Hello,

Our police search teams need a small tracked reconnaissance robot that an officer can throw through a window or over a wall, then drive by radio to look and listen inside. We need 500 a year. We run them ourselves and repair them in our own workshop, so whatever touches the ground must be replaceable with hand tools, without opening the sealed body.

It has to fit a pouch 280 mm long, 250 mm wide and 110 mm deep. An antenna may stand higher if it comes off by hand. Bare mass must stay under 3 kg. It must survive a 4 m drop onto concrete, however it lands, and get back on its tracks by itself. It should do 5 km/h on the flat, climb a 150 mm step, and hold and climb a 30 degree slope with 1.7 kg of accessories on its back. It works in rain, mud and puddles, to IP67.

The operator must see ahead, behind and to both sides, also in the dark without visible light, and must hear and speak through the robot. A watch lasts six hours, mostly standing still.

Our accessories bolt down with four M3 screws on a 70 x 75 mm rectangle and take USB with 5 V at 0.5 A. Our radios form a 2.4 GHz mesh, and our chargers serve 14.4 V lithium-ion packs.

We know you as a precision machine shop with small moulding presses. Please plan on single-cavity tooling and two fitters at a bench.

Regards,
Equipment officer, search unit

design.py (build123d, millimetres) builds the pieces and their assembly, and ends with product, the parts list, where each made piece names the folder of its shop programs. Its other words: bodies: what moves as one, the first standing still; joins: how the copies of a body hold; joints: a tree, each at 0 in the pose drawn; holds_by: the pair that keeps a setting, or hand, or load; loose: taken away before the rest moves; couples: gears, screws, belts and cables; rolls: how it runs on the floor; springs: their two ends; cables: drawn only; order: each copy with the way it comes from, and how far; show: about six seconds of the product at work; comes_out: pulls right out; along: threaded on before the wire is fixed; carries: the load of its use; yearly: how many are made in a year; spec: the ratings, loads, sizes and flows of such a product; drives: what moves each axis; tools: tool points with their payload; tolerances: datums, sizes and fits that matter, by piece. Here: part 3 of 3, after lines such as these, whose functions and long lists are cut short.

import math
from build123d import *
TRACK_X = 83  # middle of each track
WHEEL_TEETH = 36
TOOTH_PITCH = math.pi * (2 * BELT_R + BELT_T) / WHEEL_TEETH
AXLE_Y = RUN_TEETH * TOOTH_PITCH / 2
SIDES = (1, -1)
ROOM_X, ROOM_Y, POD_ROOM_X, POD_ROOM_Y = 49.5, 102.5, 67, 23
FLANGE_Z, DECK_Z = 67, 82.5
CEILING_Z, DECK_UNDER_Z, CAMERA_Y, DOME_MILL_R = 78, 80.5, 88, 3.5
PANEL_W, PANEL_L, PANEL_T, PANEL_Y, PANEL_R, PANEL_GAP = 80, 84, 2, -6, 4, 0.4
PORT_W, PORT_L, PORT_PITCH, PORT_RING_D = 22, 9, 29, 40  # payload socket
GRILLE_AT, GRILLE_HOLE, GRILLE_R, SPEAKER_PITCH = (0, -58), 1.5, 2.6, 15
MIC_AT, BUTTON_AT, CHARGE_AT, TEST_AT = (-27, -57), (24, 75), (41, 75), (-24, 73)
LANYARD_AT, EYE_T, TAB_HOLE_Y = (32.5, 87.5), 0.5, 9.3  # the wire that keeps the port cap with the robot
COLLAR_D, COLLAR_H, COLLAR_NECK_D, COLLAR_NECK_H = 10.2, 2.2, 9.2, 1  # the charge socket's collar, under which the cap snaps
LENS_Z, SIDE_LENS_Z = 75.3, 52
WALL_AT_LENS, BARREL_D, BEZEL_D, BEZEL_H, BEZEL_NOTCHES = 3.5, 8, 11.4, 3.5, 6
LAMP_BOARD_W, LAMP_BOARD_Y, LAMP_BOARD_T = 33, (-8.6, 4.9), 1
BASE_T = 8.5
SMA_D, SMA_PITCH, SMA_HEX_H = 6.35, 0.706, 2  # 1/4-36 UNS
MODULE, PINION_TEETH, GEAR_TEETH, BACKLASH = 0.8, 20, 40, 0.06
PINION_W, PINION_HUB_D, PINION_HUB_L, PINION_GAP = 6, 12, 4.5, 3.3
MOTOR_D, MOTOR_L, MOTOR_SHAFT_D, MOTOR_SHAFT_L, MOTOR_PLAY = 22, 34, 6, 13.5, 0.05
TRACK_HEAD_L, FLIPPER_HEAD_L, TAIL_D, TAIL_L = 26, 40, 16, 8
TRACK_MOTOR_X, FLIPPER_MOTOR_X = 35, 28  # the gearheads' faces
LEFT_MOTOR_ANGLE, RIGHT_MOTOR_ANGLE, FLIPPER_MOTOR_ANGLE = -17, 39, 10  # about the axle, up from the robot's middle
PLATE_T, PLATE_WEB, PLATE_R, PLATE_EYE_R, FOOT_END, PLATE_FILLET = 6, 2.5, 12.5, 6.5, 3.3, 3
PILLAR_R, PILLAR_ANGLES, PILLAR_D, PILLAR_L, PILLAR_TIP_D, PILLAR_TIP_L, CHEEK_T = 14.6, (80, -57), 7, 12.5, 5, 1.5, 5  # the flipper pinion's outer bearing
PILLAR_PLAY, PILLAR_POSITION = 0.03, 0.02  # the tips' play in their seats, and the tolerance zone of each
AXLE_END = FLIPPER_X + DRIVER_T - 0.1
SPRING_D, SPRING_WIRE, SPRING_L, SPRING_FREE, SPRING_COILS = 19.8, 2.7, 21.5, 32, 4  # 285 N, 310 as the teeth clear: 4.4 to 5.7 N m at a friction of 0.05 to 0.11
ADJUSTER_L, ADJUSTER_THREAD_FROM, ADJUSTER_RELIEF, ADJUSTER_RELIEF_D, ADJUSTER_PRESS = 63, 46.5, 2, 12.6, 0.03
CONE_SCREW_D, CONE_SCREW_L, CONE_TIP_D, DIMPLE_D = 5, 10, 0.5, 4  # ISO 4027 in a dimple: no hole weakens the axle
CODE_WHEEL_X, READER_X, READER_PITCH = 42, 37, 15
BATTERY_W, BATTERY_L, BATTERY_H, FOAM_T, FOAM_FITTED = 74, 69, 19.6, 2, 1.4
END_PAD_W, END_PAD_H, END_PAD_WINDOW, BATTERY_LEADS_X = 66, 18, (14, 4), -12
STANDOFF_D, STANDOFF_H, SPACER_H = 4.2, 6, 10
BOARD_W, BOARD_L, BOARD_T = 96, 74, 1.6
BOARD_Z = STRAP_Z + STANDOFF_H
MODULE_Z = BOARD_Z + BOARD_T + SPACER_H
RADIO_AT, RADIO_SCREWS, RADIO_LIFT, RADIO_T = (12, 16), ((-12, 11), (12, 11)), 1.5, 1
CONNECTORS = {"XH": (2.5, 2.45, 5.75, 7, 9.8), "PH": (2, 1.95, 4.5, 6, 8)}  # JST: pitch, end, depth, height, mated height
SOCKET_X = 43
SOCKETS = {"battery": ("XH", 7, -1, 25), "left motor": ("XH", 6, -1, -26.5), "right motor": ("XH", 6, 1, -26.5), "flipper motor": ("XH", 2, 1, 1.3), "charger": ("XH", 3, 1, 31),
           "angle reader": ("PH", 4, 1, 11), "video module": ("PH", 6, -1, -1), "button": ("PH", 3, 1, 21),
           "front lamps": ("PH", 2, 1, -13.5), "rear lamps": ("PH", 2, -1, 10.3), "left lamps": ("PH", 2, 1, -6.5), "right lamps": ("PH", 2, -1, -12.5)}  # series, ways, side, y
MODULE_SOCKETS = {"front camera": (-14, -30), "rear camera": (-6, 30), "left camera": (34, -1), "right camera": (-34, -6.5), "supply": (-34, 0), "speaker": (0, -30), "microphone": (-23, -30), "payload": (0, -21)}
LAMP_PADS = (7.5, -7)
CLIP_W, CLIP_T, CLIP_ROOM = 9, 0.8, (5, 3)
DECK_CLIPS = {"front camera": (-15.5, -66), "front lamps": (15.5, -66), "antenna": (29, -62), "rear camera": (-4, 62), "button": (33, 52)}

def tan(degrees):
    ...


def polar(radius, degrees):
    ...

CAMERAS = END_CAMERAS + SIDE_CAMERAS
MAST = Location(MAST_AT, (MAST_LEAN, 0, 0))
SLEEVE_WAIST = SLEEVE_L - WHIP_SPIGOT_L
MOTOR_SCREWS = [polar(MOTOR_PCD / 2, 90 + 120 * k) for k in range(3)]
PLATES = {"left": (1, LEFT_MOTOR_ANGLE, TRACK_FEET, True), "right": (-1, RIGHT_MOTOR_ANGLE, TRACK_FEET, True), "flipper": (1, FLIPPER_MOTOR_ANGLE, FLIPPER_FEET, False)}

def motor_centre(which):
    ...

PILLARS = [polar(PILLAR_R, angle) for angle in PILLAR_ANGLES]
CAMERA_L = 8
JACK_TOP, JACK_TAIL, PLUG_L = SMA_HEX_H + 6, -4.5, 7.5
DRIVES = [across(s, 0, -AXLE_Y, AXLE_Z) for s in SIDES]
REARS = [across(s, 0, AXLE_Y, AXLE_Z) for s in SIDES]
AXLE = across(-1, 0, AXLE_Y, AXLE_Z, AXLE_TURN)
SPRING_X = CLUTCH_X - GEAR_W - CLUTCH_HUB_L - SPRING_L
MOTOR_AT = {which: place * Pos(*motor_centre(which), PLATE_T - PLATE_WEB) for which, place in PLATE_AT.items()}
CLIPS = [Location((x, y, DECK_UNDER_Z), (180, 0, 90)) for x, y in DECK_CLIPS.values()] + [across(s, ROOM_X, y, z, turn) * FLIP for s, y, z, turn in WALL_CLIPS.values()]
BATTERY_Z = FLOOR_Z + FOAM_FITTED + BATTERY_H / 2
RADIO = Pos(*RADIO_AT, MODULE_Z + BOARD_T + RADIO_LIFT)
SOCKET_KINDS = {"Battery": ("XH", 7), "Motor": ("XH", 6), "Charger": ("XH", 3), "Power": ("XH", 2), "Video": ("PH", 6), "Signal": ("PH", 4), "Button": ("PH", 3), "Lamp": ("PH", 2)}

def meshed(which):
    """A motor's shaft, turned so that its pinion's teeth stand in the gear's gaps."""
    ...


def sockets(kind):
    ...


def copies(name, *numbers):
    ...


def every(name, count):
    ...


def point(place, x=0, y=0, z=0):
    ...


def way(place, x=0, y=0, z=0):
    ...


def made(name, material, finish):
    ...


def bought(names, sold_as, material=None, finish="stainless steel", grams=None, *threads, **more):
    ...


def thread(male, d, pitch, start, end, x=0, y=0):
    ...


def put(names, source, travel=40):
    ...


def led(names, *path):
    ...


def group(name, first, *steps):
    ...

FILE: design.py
def lead(d, colour, *corners, on="frame"):
    """A cable along straight runs, bent at each corner to a little over three diameters."""
    corners = [Vector(c) for c in corners]
    runs = [(b - a).normalized() for a, b in zip(corners, corners[1:])]
    stops = [(corners[0], runs[0])]
    for corner, before, after in zip(corners[1:], runs, runs[1:]):
        reach = 3.1 * d * tan(before.get_angle(after) / 2)
        stops += [(corner - before * reach, before), (corner + after * reach, after)]
    stops.append((corners[-1], runs[-1]))
    return {"d": d, "finish": f"{colour} plastic", "through": [[on, [round(v, 2) for v in p], [round(v, 3) for v in run]] for p, run in stops]}


def to_plug(name, height, along=0):
    """The last corner of a cable, and its end in that plug."""
    series, ways, side, y = SOCKETS[name]
    return [(side * SOCKET_X, y + along, z) for z in (height, BOARD_Z + BOARD_T + CONNECTORS[series][4])]


def to_module(name, dx, dy, run=7):
    """The last corner of a cable, and its end in that side of a socket on the video module."""
    x, y = MODULE_SOCKETS[name]
    return [(x + dx * out, y + dy * out, MODULE_Z + BOARD_T + 1.3) for out in (2.5 + run, 2.5)]


def clipped(name, way, aside=0, run=6):
    """Two corners of a cable that runs that way along y through a clip under the deck."""
    x, y = DECK_CLIPS[name]
    return [(x + aside, y + e * way * run, DECK_UNDER_Z - CLIP_MIDDLE) for e in (-1, 1)]


def lanyard():
    """A steel wire from its eye, in a loop on the deck, to the port cap's tab."""
    (x, y), z, tab = LANYARD_AT, DECK_Z + 0.8, (CHARGE_AT[0], CHARGE_AT[1] + TAB_HOLE_Y)
    wire = lead(0.5, "grey", (x - 6, y, z), (x - 13, y, z), (x - 13, tab[1] - 0.4, z + 1), (x + 2, tab[1] - 0.4, z + 1.5), (tab[0] - 3, tab[1], z + 5.2), (*tab, z + 5.2), (*tab, DECK_Z + COLLAR_H + 0.5))
    return {**wire, "finish": "stainless steel", "through": [*wire["through"][:-2], *[["port cap", *stop[1:]] for stop in wire["through"][-2:]]]}


def motor_steps(n, which, motor, shaft, *more):
    out = way(MOTOR_AT[which], z=1)
    plate = f"{which.capitalize()} motor plate-1"
    bush = [put(f"Journal bush-{n}", out, 15)] if PLATES[which][3] else []
    return group(f"{which} motor", plate, *bush, put([motor, shaft], [-v for v in out], 25), put(copies("Motor screw", 3 * n - 2, 3 * n - 1, 3 * n), out, 20),
                 put(f"Pinion-{n}", out, 20), put(f"Pinion screw-{n}", way(meshed(which), y=1), 8), *more)


def camera_steps(n, clear):
    """Lamp board and camera come from inside, ring and bezel from outside."""
    out, back = way(CAMERAS[n - 1], z=1), way(CAMERAS[n - 1], z=-9)
    emitters = copies("Flood emitter", 2 * n - 1, 2 * n) + copies("Spot emitter", 2 * n - 1, 2 * n)
    return [group(f"lamps {n}", f"Lamp board-{n}", put(emitters, out, 10)), led(f"@lamps {n}", back, clear), led([f"Camera-{n}", f"Camera lens-{n}"], back, clear),
            put(f"Lens ring-{n}", out, 25), put(f"Lens bezel-{n}", out, 25)]


def drive_steps(n, side):
    out = (side, 0, 0)
    return [put(f"Thrust washer-{n}", ABOVE), put(f"Drive gear-{n}", ABOVE), put(f"Drive shaft-{n}", out, 60)]


def running_gear_steps(n, side):
    out = (side, 0, 0)
    return [put(copies("Thrust shield", n, n + 2), out), put(f"Wheel pin-{n}", ABOVE), put(f"Drive wheel-{n}", out), put(f"Hub cap-{n}", out), put(f"Hub screw-{n}", out),
            group(f"idler {n}", f"Idler-{n}", put(f"Idler bush-{2 * n - 1}", (-side, 0, 0), 20), put(f"Idler bush-{2 * n}", out, 20)), put(f"@idler {n}", out),
            group(f"track {n}", f"Track ply-{n}", put(f"Track-{n}", out, 50)), put(f"@track {n}", out, 50),
            group(f"flipper {n}", f"Drive plate-{n}", put(f"Flipper-{n}", out)), put(f"@flipper {n}", out), put(f"Hub cap-{n + 2}", out), put(f"Hub screw-{n + 2}", out)]


def hinge(name, body, place):
    return {"name": name, "type": "hinge", "on": "frame", "moves": body, "at": point(place), "axis": [1, 0, 0]}


ABOVE, BELOW, LIFT = (0, 0, 1), (0, 0, -1), (0, 0, 60)
UP_MAST, DOWN_MAST, ALONG_SCREWS = way(MAST, z=1), way(MAST, z=-1), way(AXLE, y=1)
ONE_TURN = round(WHEEL_TEETH * TOOTH_PITCH)  # driven in one turn of the wheels
LANDING = 3000  # N, the peak on each wheel in a flat landing from 4.9 m: 880 MPa at the axle's dimple, against a yield of 1300
CLIP_MIDDLE = CLIP_T + CLIP_ROOM[1] / 2
WALL_LEAD_X = ROOM_X - CLIP_MIDDLE
OUT_OF_MESH = (0, *polar(2.2, -FLIPPER_MOTOR_ANGLE))
MESH_SLIDE = PINION_W + 0.05  # a pinion slides this far into its gear
TRACK_MOTOR = "planetary gear motor 22 mm, 14.4 V 25 W, 24:1, 700 rpm, 0.28 N m at 2 A, keyed shaft, encoder"
FLIPPER_MOTOR = "planetary gear motor 22 mm, 12 V 14 W, 231:1, 48 rpm, 1.9 N m, reinforced head for peaks of 3.5, long keyed shaft"
MOTOR_THREADS = [thread(False, 2.5, 0.45, 0, -4.5, x, y) for x, y in MOTOR_SCREWS]
CAMERA = "sealed camera 10 x 10 mm, visible and near infrared, fixed focus, 3.3 V 0.3 W"
SWITCH = "sealed push button switch 12 mm, latching, IP67, 24 V 2 A"
CHARGE_SOCKET = "DC barrel socket, panel 3.5 x 1.35, M8, sealed, collar for a cap, 24 V 2 A"
MICROPHONE = "sealed electret microphone, panel, M8, -42 dB"
SOCKET_COUNTS = {kind: len(sockets(kind)) for kind in SOCKET_KINDS}
ALL_SOCKETS, ALL_PLUGS = [[copy for kind, count in SOCKET_COUNTS.items() for copy in every(f"{kind} {half}", count)] for half in ("socket", "plug")]
COVER_CLIPS, HULL_CLIPS = every("Cable clip", len(DECK_CLIPS)), every("Cable clip", len(CLIPS))[len(DECK_CLIPS):]
ANODISED, BLACK = "#756b5b anodised aluminium", "#1b1b1c plastic"

product = {
    "name": "Reconnaissance robot",
    "yearly": 500,
    "pieces": {
        **made("Hull", "aluminium 7075-T6", ANODISED),
        **made("Cover", "aluminium 7075-T6", ANODISED),
        **made("Deck panel", "aluminium 5052-H32", "#8e8a88 anodised aluminium"),
        **made("Deck pad", "rubber EPDM", "#33363a rubber"),
        **made("Port cap", "rubber EPDM", "black rubber"),
        **made("Lens bezel", "aluminium 6061-T6", "#55534f anodised aluminium"),
        **made("Mast base", "aluminium 6061-T6", "#a89e8a anodised aluminium"),
        **made("Mast ferrule", "brass C360", "nickel"),
        **made("Mast sleeve", "TPU", "#b5b4a0 plastic"),
        **made("Idler", "TPU", BLACK),
        **made("Drive wheel", "TPU", BLACK),
        **made("Track", "rubber CR", "#3c3c3a rubber"),
        **made("Flipper", "PA6", "#6b726e plastic"),
        **made("Drive plate", "stainless steel 420", "stainless steel"),
        **made("Hub cap", "stainless steel 303", "stainless steel"),
        **made("Thrust shield", "aluminium 7075-T6", ANODISED),
        **made("Drive shaft", "stainless steel 420", "stainless steel"),
        **made("Flipper axle", "stainless steel 420", "stainless steel"),
        **made("Pinion", "case-hardening steel 16MnCr5", "steel"),
        **made("Drive gear", "case-hardening steel 16MnCr5", "steel"),
        **made("Clutch gear", "case-hardening steel 16MnCr5", "steel"),
        **made("Clutch disc", "case-hardening steel 16MnCr5", "steel"),
        **made("Clutch adjuster", "stainless steel 303", "stainless steel"),
        **made("Clutch nut", "brass C360", "brass"),
        **made("Clutch spring", "spring steel", "steel"),
        **made("Left motor plate", "aluminium 7075-T6", "aluminium"),
        **made("Right motor plate", "aluminium 7075-T6", "aluminium"),
        **made("Flipper motor plate", "aluminium 7075-T6", "aluminium"),
        **made("Motor steady", "aluminium 6061-T6", "aluminium"),
        **made("Pinion steady", "aluminium 6061-T6", "aluminium"),
        **made("Motor yoke", "aluminium 6061-T6", "aluminium"),
        **made("Yoke cap", "aluminium 6061-T6", "aluminium"),
        **made("Battery strap", "aluminium 5052-H32", "aluminium"),
        **made("Battery pad", "foam", "dark grey foam"),
        **made("Battery end pad", "foam", "dark grey foam"),
        **made("Main board", "FR4", "green"),
        **made("Lamp board", "FR4", "green"),
        **bought("Cover screw", "ISO7380 M2.5x8"),
        **bought("Motor screw, Lanyard screw", "ISO7380 M2.5x6"),
        **bought("Base screw, Yoke screw, Steady screw", "ISO7380 M2.5x12"),
        **bought("Panel screw", "ISO7380 M3x5"),
        **bought("Strap screw, Module screw, Reader screw", "ISO7380 M3x6"),
        **bought("Plate screw", "ISO7380 M3x10 10.9", finish="zinc steel"),
        **bought("Foot screw", "ISO7380 M3x8"),
        **bought("Hub screw", "ISO10642 M3x8"),
        **bought("Speaker screw, Payload socket screw", "ISO10642 M2x6"),
        **bought("Leak-test screw", "self-sealing countersunk screw M4 x 8, with a silicone O-ring under its head", "stainless steel 304", "stainless steel", 1, thread(True, 4, 0.7, -2.5, -8)),
        **bought("Radio screw", "ISO4762 M2x4"),
        **bought("Pinion screw, Code wheel screw", "ISO4026 M3x3"),
        **bought("Clutch nut screw", "set screw M3 x 3 with a soft tip", "stainless steel 304", "stainless steel", 0.1, thread(True, 3, 0.5, 0, -3)),
        **bought("Dowel", "grooved dowel pin ISO 8745 2 x 6, grooved for half its length", "stainless steel 303", "stainless steel", 0.15),
        **bought("Standoff", "STANDOFF M3x6"),
        **bought("Spacer", "board spacer M3 x 10 with a stud of 6, hexagonal, brass", "brass", "brass", 2.23, thread(True, 3, 0.5, 0, -6), thread(False, 3, 0.5, SPACER_H, SPACER_H - 6)),
        **bought("Gear pin, Wheel pin", "slotted spring pin ISO 8752 2.5 x 16, heavy duty, 4.38 kN", "stainless spring steel 301", grams=0.37, flexible=True),
        **bought("Clutch screw", "set screw ISO 4027 M5 x 10, cone point, 45H", "alloy steel", "blackened steel", 1.1, thread(True, CONE_SCREW_D, 0.8, CONE_TIP_D / 2 + CONE_SCREW_L, CONE_SCREW_D / 2)),
        **bought("Track ply", "endless woven polyester cord ply 586 x 36 x 0.4, dipped for bonding to rubber", "fabric", "black fabric", 8),
        **bought("Cable clip", "self-adhesive cable clip 9 x 9, nylon, for leads to 3 mm", "PA6", "white plastic", 0.12),
        **bought("Lanyard eye", "wire lanyard 0.5 mm with a crimped eye for M2.5, stainless", "stainless steel 304", "stainless steel", 0.15),
        **bought("Wall bush", "sintered bronze bush 10 x 14 x 10", "sintered bronze SINT-A50, oil-soaked", "bronze", 4.98),
        **bought("Idler bush", "flanged plain bush 10 x 12 x 7, flange 18, plastic", "filled pa6 with solid lubricant", "dark grey plastic", 0.56),
        **bought("Journal bush, Steady bush", "flanged plain bush 6 x 8 x 6, flange 12, steel-backed bronze with PTFE lining", "bronze", "bronze", 1.5),
        **bought("Thrust washer", "plain thrust washer 10 x 18 x 1, plastic", "filled pa6 with solid lubricant", "dark grey plastic", 0.25),
        **bought("Shaft seal", "rotary shaft seal 10 x 22 x 7, type AS, nbr", "rubber NBR", "black rubber", 4.6),
        **bought("Cord seal", "O-ring 210 x 1.5, silicone", "silicone", "black rubber", 1.4),
        **bought("Panel ring", "O-ring 40 x 1.5, silicone, 50 Shore A", "silicone", "black rubber", 0.3),
        **bought("Lens ring", "O-ring 7.8 x 1, nbr", "rubber NBR", "black rubber", 0.03),
        **bought("Track motor", TRACK_MOTOR, "steel", "steel", 122, *MOTOR_THREADS),
        **bought("Track motor shaft", TRACK_MOTOR, "steel", "steel", 4),
        **bought("Flipper motor", FLIPPER_MOTOR, "steel", "steel", 145, *MOTOR_THREADS),
        **bought("Flipper motor shaft", FLIPPER_MOTOR, "steel", "steel", 4),
        **bought("Code wheel", "magnetic code wheel 24 mm with hub, bore 10, absolute, 12 bit", "aluminium", "aluminium", 3, {"male": False, "d": 3, "pitch": 0.5, "from": [0, 8, 4], "to": [0, 5, 4]}),
        **bought("Angle reader", "absolute magnetic encoder reader, SSI, 3.3 V 0.1 W", "PC", "black plastic", 1),
        **bought("Camera", CAMERA, "aluminium", "black paint", 3.5, thread(True, BARREL_D, 0.5, WALL_AT_LENS - 0.3, WALL_AT_LENS + BEZEL_H - 0.6)),
        **bought("Camera lens", CAMERA, "glass", "#27408f plastic", 0.2),
        **bought("Flood emitter", "infrared LED 5 mm, flangeless, 940 nm, 1.5 V 50 mA", "epoxy", "#b9a096 chrome", 0.25),
        **bought("Spot emitter", "infrared LED 3 mm, 940 nm, 1.5 V 50 mA", "epoxy", "#b9a096 chrome", 0.1),
        **bought("Battery", "lithium-ion battery pack 4S1P 18650, 14.4 V 3.5 Ah 50 Wh, 10 A, with insulating end plates, protection, balancer and thermistor", "lithium-ion cells", "blue plastic", 205),
        **{name: words for kind, (series, ways) in SOCKET_KINDS.items() for name, words in
           bought(f"{kind} socket, {kind} plug", f"JST {series} connector pair, keyed, {ways}-way, {3 if series == 'XH' else 2} A a contact", "PA6", "white plastic", round(0.12 * ways, 2)).items()},
        **bought("Video module", "video processor module with four camera inputs, audio codec and USB, 5 V 3 W", "FR4", "green", 32,
                 *[thread(False, 2, 0.4, BOARD_T + RADIO_LIFT, 0, RADIO_AT[0] + x, RADIO_AT[1] + y) for x, y in RADIO_SCREWS]),
        **bought("Radio", "mesh radio card 2.4 GHz, half mini PCIe, 3.3 V 1.5 W", "FR4", "nickel", 5),
        **bought("Motor relay", "automotive changeover relay 14 x 13 x 9.5, 20 A, coil 12 V 0.64 W", "PBT-GF30", "black plastic", 4),
        **bought("Gap pad", "thermal gap pad 18 x 18 x 3, soft, self-adhesive", "silicone", "light blue rubber", 2.6),
        **bought("Speaker", "sealed loudspeaker 21 x 13 x 5.5 with gasket, 8 ohm, 1 W", "PC", "black plastic", 2.5, *[thread(False, 2, 0.4, 0, -5, s * SPEAKER_PITCH / 2) for s in SIDES]),
        **bought("Microphone", MICROPHONE, "stainless steel 304", "stainless steel", 2.2, thread(True, 8, 0.75, 0, -7)),
        **bought("Microphone nut", MICROPHONE, "brass", "nickel", 0.6, thread(False, 8, 0.75, 0, 2)),
        **bought("Power switch", SWITCH, "stainless steel 304", "stainless steel", 5, thread(True, 12, 0.75, 0, -12)),
        **bought("Power button", SWITCH, "stainless steel 304", "stainless steel", 0.8),
        **bought("Power switch nut", SWITCH, "brass", "nickel", 1.1, thread(False, 12, 0.75, 0, 3)),
        **bought("Charge socket", CHARGE_SOCKET, "PA6-GF30", "black plastic", 1, thread(True, 8, 0.75, 0, -12)),
        **bought("Charge socket nut", CHARGE_SOCKET, "brass", "nickel", 0.6, thread(False, 8, 0.75, 0, 2)),
        **bought("Payload socket", "sealed panel socket, 12 contacts, USB and 5 V 0.5 A, with brass inserts", "PBT-GF30", "black plastic", 3.5, *[thread(False, 2, 0.4, 0, -4, s * PORT_PITCH / 2) for s in SIDES]),
        **bought("Antenna jack", "sealed SMA jack, 1/4-36 UNS, screw-in, with coaxial lead", "brass", "gold", 3, thread(True, SMA_D, SMA_PITCH, 0, JACK_TAIL), thread(True, SMA_D, SMA_PITCH, SMA_HEX_H, JACK_TOP)),
        **bought("Antenna plug", "SMA plug insert with centre pin, knurled body 4 x 7.5, for 1.4 mm coaxial cable", "brass", "gold", 0.7),
        **bought("Whip", "dipole antenna 2.4 GHz, sheathed, with barbed spigot and coaxial tail", "TPE", "#3a3a3e plastic", 6),
    },

    "bodies": {
        "frame": ["Hull-1"],
        **{f"{side} drive wheel": [f"{name}-{n}" for name in ("Drive shaft", "Drive gear", "Gear pin", "Wheel pin", "Drive wheel", "Hub cap", "Hub screw")] for n, side in ((1, "left"), (2, "right"))},
        **{f"{side} idler": [f"Idler-{n}", *copies("Idler bush", 2 * n - 1, 2 * n)] for n, side in ((1, "left"), (2, "right"))},
        "flippers": [*[f"{name}-1" for name in ("Flipper axle", "Clutch disc", "Clutch gear", "Clutch spring", "Clutch nut", "Clutch nut screw", "Clutch adjuster", "Clutch screw", "Code wheel", "Code wheel screw")],
                     *every("Drive plate", 2), *every("Flipper", 2), *copies("Hub cap", 3, 4), *copies("Hub screw", 3, 4)],
        "left pinion": ["Track motor shaft-1", "Pinion-1", "Pinion screw-1"],
        "right pinion": ["Track motor shaft-2", "Pinion-2", "Pinion screw-2"],
        "flipper pinion": ["Flipper motor shaft-1", "Pinion-3", "Pinion screw-3"],
        "button": ["Power button-1"],
        "port cap": ["Port cap-1"],
        "mast": ["Mast ferrule-1", "Antenna plug-1", "Mast sleeve-1", "Whip-1"],
    },
    # Screws into metal, the bezels and the antenna jack take a medium threadlocker; gears and clutch teeth are greased, and the shaft seals are packed with waterproof grease.
    "joins": [
        *[[copy, "Hull-1", "press"] for copy in every("Wall bush", 4) + every("Shaft seal", 4) + every("Dowel", 2)],
        ["Journal bush-1", "Left motor plate-1", "press"], ["Journal bush-2", "Right motor plate-1", "press"], ["Steady bush-1", "Pinion steady-1", "press"],
        *[[f"Idler bush-{n}", f"Idler-{(n + 1) // 2}", "press"] for n in range(1, 5)],
        *[[f"{pin}-{n}", f"{held}-{n}", "press"] for n in (1, 2) for pin, held in (("Gear pin", "Drive shaft"), ("Gear pin", "Drive gear"), ("Wheel pin", "Drive shaft"))],
        ["Clutch adjuster-1", "Clutch disc-1", "press"],
        *[[f"{moulding}-{n}", f"{insert}-{n}", "overmould"] for n in (1, 2) for moulding, insert in (("Track", "Track ply"), ("Flipper", "Drive plate"))],
        *[[copy, "Battery-1", "glue"] for copy in every("Battery end pad", 2)],
        *[[copy, "Cover-1", "glue"] for copy in COVER_CLIPS], *[[copy, "Hull-1", "glue"] for copy in HULL_CLIPS],
        *[[f"{kind} emitter-{n}", f"Lamp board-{(n + 1) // 2}", "solder"] for kind in ("Flood", "Spot") for n in range(1, 9)],
        *[[f"{kind} emitter-{n}", "Cover-1" if n <= 4 else "Hull-1", "glue"] for kind in ("Flood", "Spot") for n in range(1, 9)],  # clear silicone, which seals their bores
        *[[copy, "Main board-1", "solder"] for copy in ALL_SOCKETS + every("Motor relay", 2)],
        *[[copy, "Battery strap-1", "press"] for copy in every("Standoff", 4)],
        ["Battery pad-1", "Hull-1", "glue"], ["Battery pad-2", "Battery strap-1", "glue"], ["Gap pad-1", "Video module-1", "glue"], ["Deck pad-1", "Cover-1", "glue"],
        *[[copy, "Track motor-2", "clamp"] for copy in every("Yoke cap", 2)],
        ["Mast sleeve-1", "Mast ferrule-1", "snap"], ["Whip-1", "Mast sleeve-1", "snap"], ["Antenna plug-1", "Mast ferrule-1", "press"],
    ],
    "joints": [
        hinge("left track", "left drive wheel", DRIVES[0] * Pos(0, 0, TRACK_X)),
        hinge("right track", "right drive wheel", DRIVES[1] * Pos(0, 0, TRACK_X)),
        hinge("flippers", "flippers", AXLE),
        hinge("left idler", "left idler", REARS[0] * Pos(0, 0, TRACK_X)),
        hinge("right idler", "right idler", REARS[1] * Pos(0, 0, TRACK_X)),
        *[hinge(f"{which} motor", f"{which} pinion", place) for which, place in MOTOR_AT.items()],
        {"name": "power", "type": "slide", "on": "frame", "moves": "button", "at": [*BUTTON_AT, DECK_Z], "axis": [0, 0, -1], "range": [0, 1.5], "holds_by": ["Power button-1", "Power switch-1"]},
        {"name": "port cap off", "type": "slide", "on": "frame", "moves": "port cap", "at": [*CHARGE_AT, DECK_Z], "axis": [0, 0, 1], "range": [0, 10], "loose": True, "holds_by": ["Port cap-1", "Charge socket-1"]},
        {"name": "mast off", "type": "screw", "on": "frame", "moves": "mast", "at": point(MAST), "axis": UP_MAST, "pitch": SMA_PITCH, "range": [0, 3240], "comes_out": True},
    ],
    "couples": [
        {"follows": "left motor", "drive": "left track", "ratio": -GEAR_TEETH / PINION_TEETH, "between": ["Pinion-1", "Drive gear-1"]},
        {"follows": "right motor", "drive": "right track", "ratio": -GEAR_TEETH / PINION_TEETH, "between": ["Pinion-2", "Drive gear-2"]},
        {"follows": "flipper motor", "drive": "flippers", "ratio": -GEAR_TEETH / PINION_TEETH, "between": ["Pinion-3", "Clutch gear-1"]},
        {"follows": "left idler", "drive": "left track", "between": ["Idler-1", "Drive wheel-1"], "belt": "Track-1"},
        {"follows": "right idler", "drive": "right track", "between": ["Idler-2", "Drive wheel-2"], "belt": "Track-2"},
    ],
    "drives": [  # the bridges limit the track motors to 3 A and the flipper motor to 1.8 A; the clutch slips at 5 N m; 30 degrees with the payload ask 0.5 N m of each track
        {"joint": "left track", "by": ["Track motor-1", "Track motor shaft-1"], "rated": 0.55, "peak": 0.83, "speed": 2100},
        {"joint": "right track", "by": ["Track motor-2", "Track motor shaft-2"], "rated": 0.55, "peak": 0.83, "speed": 2100},
        {"joint": "flippers", "by": ["Flipper motor-1", "Flipper motor shaft-1"], "rated": 3.6, "peak": 4.5, "speed": 140},
    ],
    "tools": [{"on": "Deck panel-1", "at": [0, PANEL_Y, DECK_Z], "payload_kg": 1.7}],
    "carries": [{"on": ["Deck panel-1"], "newtons": 17}],
    "springs": [{"copy": "Clutch spring-1", "from": ["flippers", point(AXLE, z=SPRING_X)], "to": ["flippers", point(AXLE, z=SPRING_X + SPRING_L)]}],
    # Rails: PACK, 14.4 V 9 A peak, from the battery's protection through the fuse; the charger feeds it with 16.8 V 1.5 A through a diode.
    #   VM is PACK behind the main switch, which the power button works: it cuts all drives, and a suppressor clamps it. 5 V 2 A: step-down converter on VM. 3.3 V 0.15 A: regulator on 5 V.
    # Track motors: one bridge each on VM (10 A switches, with dead time in the gate drive and an amplified shunt), and their encoders on 3.3 V, by one six-core lead each, both pinned alike.
    #   A changeover relay sits between each bridge and its motor: with its coil off, it parts the two and shorts the motor. The coils are on VM, pulsed down to 12 V.
    # Flipper motor: a third bridge, two cores. The bridges brake.
    # Angle reader: 3.3 V, clock and data, four cores. Lamp boards: VM and a low-side switch, two cores each, 30 mA.
    # Video module: 5 V on two pairs and a serial line, six cores; it feeds the radio, the four cameras, the speaker, the microphone and the payload socket.
    "cables": [
        lead(2, "black", (BATTERY_LEADS_X - 4, BATTERY_L / 2, BATTERY_Z), (BATTERY_LEADS_X - 4, 41.5, BATTERY_Z), (BATTERY_LEADS_X - 4, 41.5, 58), (-SOCKET_X, 43, 73.2), *to_plug("battery", 73.2, 5)),
        lead(1, "white", (BATTERY_LEADS_X, BATTERY_L / 2, BATTERY_Z), (BATTERY_LEADS_X, 41.5, BATTERY_Z), (BATTERY_LEADS_X, 41.5, 59), (-SOCKET_X, 43, 75), *to_plug("battery", 75)),
        lead(2, "red", (BATTERY_LEADS_X + 4, BATTERY_L / 2, BATTERY_Z), (BATTERY_LEADS_X + 4, 41.5, BATTERY_Z), (BATTERY_LEADS_X + 4, 41.5, 60), (-SOCKET_X, 43, 76.7), *to_plug("battery", 76.7, -5)),
        lead(2.4, "black", point(MOTOR_AT["left"], z=-TRACK_HEAD_L - MOTOR_L - TAIL_L), point(MOTOR_AT["left"], z=-TRACK_MOTOR_X - SOCKET_X), (-WALL_LEAD_X, -42, 44), (-WALL_LEAD_X, -42, 75), *to_plug("left motor", 75)),
        lead(2.4, "black", point(MOTOR_AT["right"], z=-TRACK_HEAD_L - MOTOR_L - TAIL_L), point(MOTOR_AT["right"], z=-TRACK_MOTOR_X - WALL_LEAD_X), (WALL_LEAD_X, -42, 59.5), (WALL_LEAD_X, -42, 75), *to_plug("right motor", 75)),
        lead(2, "red", point(MOTOR_AT["flipper"], y=MOTOR_D / 2, z=-72), (44, 57, 76.4), *to_plug("flipper motor", 76.4)),
        lead(1.8, "red", (CHARGE_AT[0] + 2, CHARGE_AT[1] - 0.8, 67.3), (41, 67, 67.3), *clipped("button", -1, 1.2), (42, 40, 73), *to_plug("charger", 73)),
        lead(1.4, "yellow", (BUTTON_AT[0] + 2.5, BUTTON_AT[1] - 1.1, 61.5), (26.5, 69, 61.5), *clipped("button", -1, -1.2), (39.5, 38, 71), *to_plug("button", 71)),
        lead(1.6, "grey", (READER_X - 3.5, AXLE_Y, 38), (18, AXLE_Y, 38), (18, 41.5, 37), (18, 41.5, 60), (46.5, 41.5, 70), (46.5, 24, 73), *to_plug("angle reader", 73)),
        lead(1.5, "grey", *reversed(to_module("supply", -1, 0)[1:]), *to_plug("video module", MODULE_Z + BOARD_T + 1.3, 1)),
        lead(1.4, "orange", point(CAMERAS[0], *LAMP_PADS, -LAMP_BOARD_T), (7.5, -80, 68.3), *clipped("front lamps", 1, run=7), (17, -51, 75.8), (27, -36, 73), (38, -20, 72.5), *to_plug("front lamps", 72.5)),
        lead(1.4, "orange", point(CAMERAS[1], *LAMP_PADS, -LAMP_BOARD_T), (-7.5, 79, 68.3), *clipped("rear camera", -1, -1.2), (-26, 39, 72), (-38, 22, 72), *to_plug("rear lamps", 72)),
        lead(1.4, "orange", point(CAMERAS[2], *LAMP_PADS, -LAMP_BOARD_T), (55, -7.5, 59), (47.8, -14, 63), (47.8, -15, 71), *to_plug("left lamps", 71)),
        lead(1.4, "orange", point(CAMERAS[3], *LAMP_PADS, -LAMP_BOARD_T), (-55, 7.5, 59), (-47.8, 5, 63), (-47.8, 4, 73), *to_plug("right lamps", 73)),
        lead(1.2, "black", point(CAMERAS[0], z=-LAMP_BOARD_T - CAMERA_L), (0, -74.5, LENS_Z), *clipped("front camera", 1), (-14, -50, 75.5), *to_module("front camera", 0, -1)),
        lead(1.2, "black", point(CAMERAS[1], z=-LAMP_BOARD_T - CAMERA_L), (0, 75, LENS_Z), *clipped("rear camera", -1, 1.2), *to_module("rear camera", 0, 1)),
        lead(1.2, "black", point(CAMERAS[2], z=-LAMP_BOARD_T - CAMERA_L), (53, 0, SIDE_LENS_Z), (47.8, -1, 63), *to_module("left camera", 1, 0, 11.3)),
        lead(1.2, "black", point(CAMERAS[3], z=-LAMP_BOARD_T - CAMERA_L), (-53, 0, SIDE_LENS_Z), (-47.8, -6.5, 63), *to_module("right camera", -1, 0, 11.3)),
        lead(1.2, "blue", (0, GRILLE_AT[1] + 6.5, 75.7), (0, -49.5, 75.7), *to_module("speaker", 0, -1)),
        lead(1.2, "blue", (MIC_AT[0], MIC_AT[1] + 4, 76), (MIC_AT[0], -51, 76), *to_module("microphone", 0, -1)),
        lead(1.4, "grey", (0, PANEL_Y - PORT_L / 2 - 1, 76), (*MODULE_SOCKETS["payload"], 76), (*MODULE_SOCKETS["payload"], MODULE_Z + BOARD_T + 2.4)),
        lead(1.4, "brown", point(MAST, z=JACK_TAIL), point(MAST, z=-9), (29, -73, 62.3), *clipped("antenna", 1, run=7), (27, -49, 75.3), (24.5, -12, 74.5), point(RADIO, 12.5, -16, 2.2), point(RADIO, 12.5, -8.2, 2.2)),
        lead(1.4, "brown", point(MAST, z=JACK_TOP + PLUG_L), point(MAST, z=BASE_T + SLEEVE_WAIST), on="mast"),
        lanyard(),
    ],
    # The pillars' tips enter both of their seats at once
    "tolerances": {"Flipper motor plate": {"features": [{"at": point(Pos(*motor_centre("flipper")), x, y, PLATE_T - PILLAR_TIP_L / 2), "d": PILLAR_TIP_D, "position": PILLAR_POSITION} for x, y in PILLARS]},
                   "Pinion steady": {"features": [{"at": point(Location(), x, y, -PILLAR_TIP_L / 2), "d": PILLAR_TIP_D - PILLAR_PLAY, "position": PILLAR_POSITION} for x, y in PILLARS]}},
    "order": [
        {"put": ["Hull-1"]},
        *[put(copies("Wall bush", n, n + 2), (side, 0, 0), 25) for n, side in ((1, 1), (2, -1))],
        put(every("Dowel", 2) + HULL_CLIPS, ABOVE),
        *camera_steps(3, LIFT), *camera_steps(4, LIFT),
        *drive_steps(1, 1), *drive_steps(2, -1),
        motor_steps(1, "left", "Track motor-1", "Track motor shaft-1", put("Motor yoke-1", (-1, 0, 0), 55), put("Motor yoke-2", (-1, 0, 0), 25)),
        led("@left motor", (-MESH_SLIDE, 0, 0), LIFT), put(copies("Plate screw", 1, 2), ABOVE),
        motor_steps(2, "right", "Track motor-2", "Track motor shaft-2"), led("@right motor", (MESH_SLIDE, 0, 0), LIFT), put(copies("Plate screw", 3, 4), ABOVE),
        put(every("Gear pin", 2), ABOVE), put(every("Yoke cap", 2), ABOVE), put(every("Yoke screw", 4), ABOVE),
        group("pinion steady", "Pinion steady-1", put("Steady bush-1", (1, 0, 0), 20)),
        motor_steps(3, "flipper", "Flipper motor-1", "Flipper motor shaft-1", put("@pinion steady", (-1, 0, 0), 25), put(every("Steady screw", 2), (1, 0, 0), 20), put("Motor steady-1", (1, 0, 0), 25)),
        put("@flipper motor", ABOVE), put(every("Foot screw", 4), ABOVE),
        put("Angle reader-1", ABOVE), put(every("Reader screw", 2), ABOVE),
        group("clutch", "Clutch adjuster-1", put("Clutch disc-1", (-1, 0, 0), 15), *[put(f"Clutch {name}-1", (1, 0, 0), ADJUSTER_L) for name in ("gear", "spring", "nut")], put("Clutch nut screw-1", ALONG_SCREWS, 10)),
        led("@clutch", OUT_OF_MESH, LIFT), put("Code wheel-1", ABOVE),
        put("Flipper axle-1", (1, 0, 0), 2 * AXLE_END), put(["Clutch screw-1", "Code wheel screw-1"], ALONG_SCREWS),
        # The seals come after the shafts, over a fitting sleeve
        *[put(copies("Shaft seal", n, n + 2), (side, 0, 0)) for n, side in ((1, 1), (2, -1))],
        group("battery", "Battery-1", put("Battery end pad-1", (0, 1, 0), 10), put("Battery end pad-2", (0, -1, 0), 10)), put("Battery pad-1", ABOVE), put("@battery", ABOVE),
        group("strap", "Battery strap-1", put(every("Standoff", 4), BELOW, 15), put("Battery pad-2", BELOW, 20)), put("@strap", ABOVE), put(every("Strap screw", 4), ABOVE),
        group("main board", "Main board-1", put(ALL_SOCKETS + ALL_PLUGS + every("Motor relay", 2), ABOVE, 15)), put("@main board", ABOVE), put(every("Spacer", 4), ABOVE),
        group("module", "Video module-1", put("Radio-1", ABOVE, 15), put(every("Radio screw", 2), ABOVE, 15), put("Gap pad-1", ABOVE, 15)), put("@module", ABOVE), put(every("Module screw", 4), ABOVE),
        group("cover", "Cover-1", *camera_steps(1, (0, 0, -30)), *camera_steps(2, (0, 0, -30)),
              put(["Speaker-1", "Payload socket-1", *COVER_CLIPS], BELOW, 25), put(every("Speaker screw", 2) + every("Payload socket screw", 2), ABOVE, 15),
              put(["Microphone-1", "Charge socket-1"], ABOVE, 25), put(["Power switch-1", "Power button-1"], ABOVE, 30), put(["Microphone nut-1", "Power switch nut-1", "Charge socket nut-1"], BELOW, 30),
              put("Antenna jack-1", UP_MAST, 25), put("Deck pad-1", ABOVE, 15)),
        put("Cord seal-1", ABOVE), put("@cover", ABOVE), put(every("Cover screw", 8), ABOVE), put(["Leak-test screw-1", "Port cap-1", "Lanyard eye-1", "Panel ring-1"], ABOVE), put("Lanyard screw-1", ABOVE),
        put("Deck panel-1", ABOVE), put(every("Panel screw", 4), ABOVE), put("Mast base-1", UP_MAST), put(every("Base screw", 2), UP_MAST),
        *running_gear_steps(1, 1), *running_gear_steps(2, -1),
        group("mast", "Mast sleeve-1", put("Whip-1", UP_MAST, 25), put("Mast ferrule-1", DOWN_MAST, 30), put("Antenna plug-1", DOWN_MAST, 25)), put("@mast", UP_MAST),
    ],
    "rolls": {"along": [0, -1, 0], "wheels": []},
    "show": [
        {"move": {"power": 1.5}, "seconds": 0.3},
        {"move": {"roll": ONE_TURN, "left track": 360, "right track": 360}, "seconds": 1.5},
        {"move": {"flippers": -140}, "seconds": 1.3},
        {"move": {"flippers": 49}, "seconds": 1.5},
        {"move": {"roll": 0, "left track": 0, "right track": 0, "flippers": 0}, "seconds": 1.5},
    ],
    "spec": {"size": [229, 254, None], "grams": 2400, "volts": 14.4, "ip": 67, "run_hours": 6,
             "loads": [{"joint": "flippers", "newton_metres": 5}, *[{"joint": f"{side} track", "newton_metres": 0.83} for side in ("left", "right")],
                       *[{"on": wheel, "newtons": LANDING, "way": [0, 0, 1]} for wheel in every("Drive wheel", 2) + every("Idler", 2)]]},
}
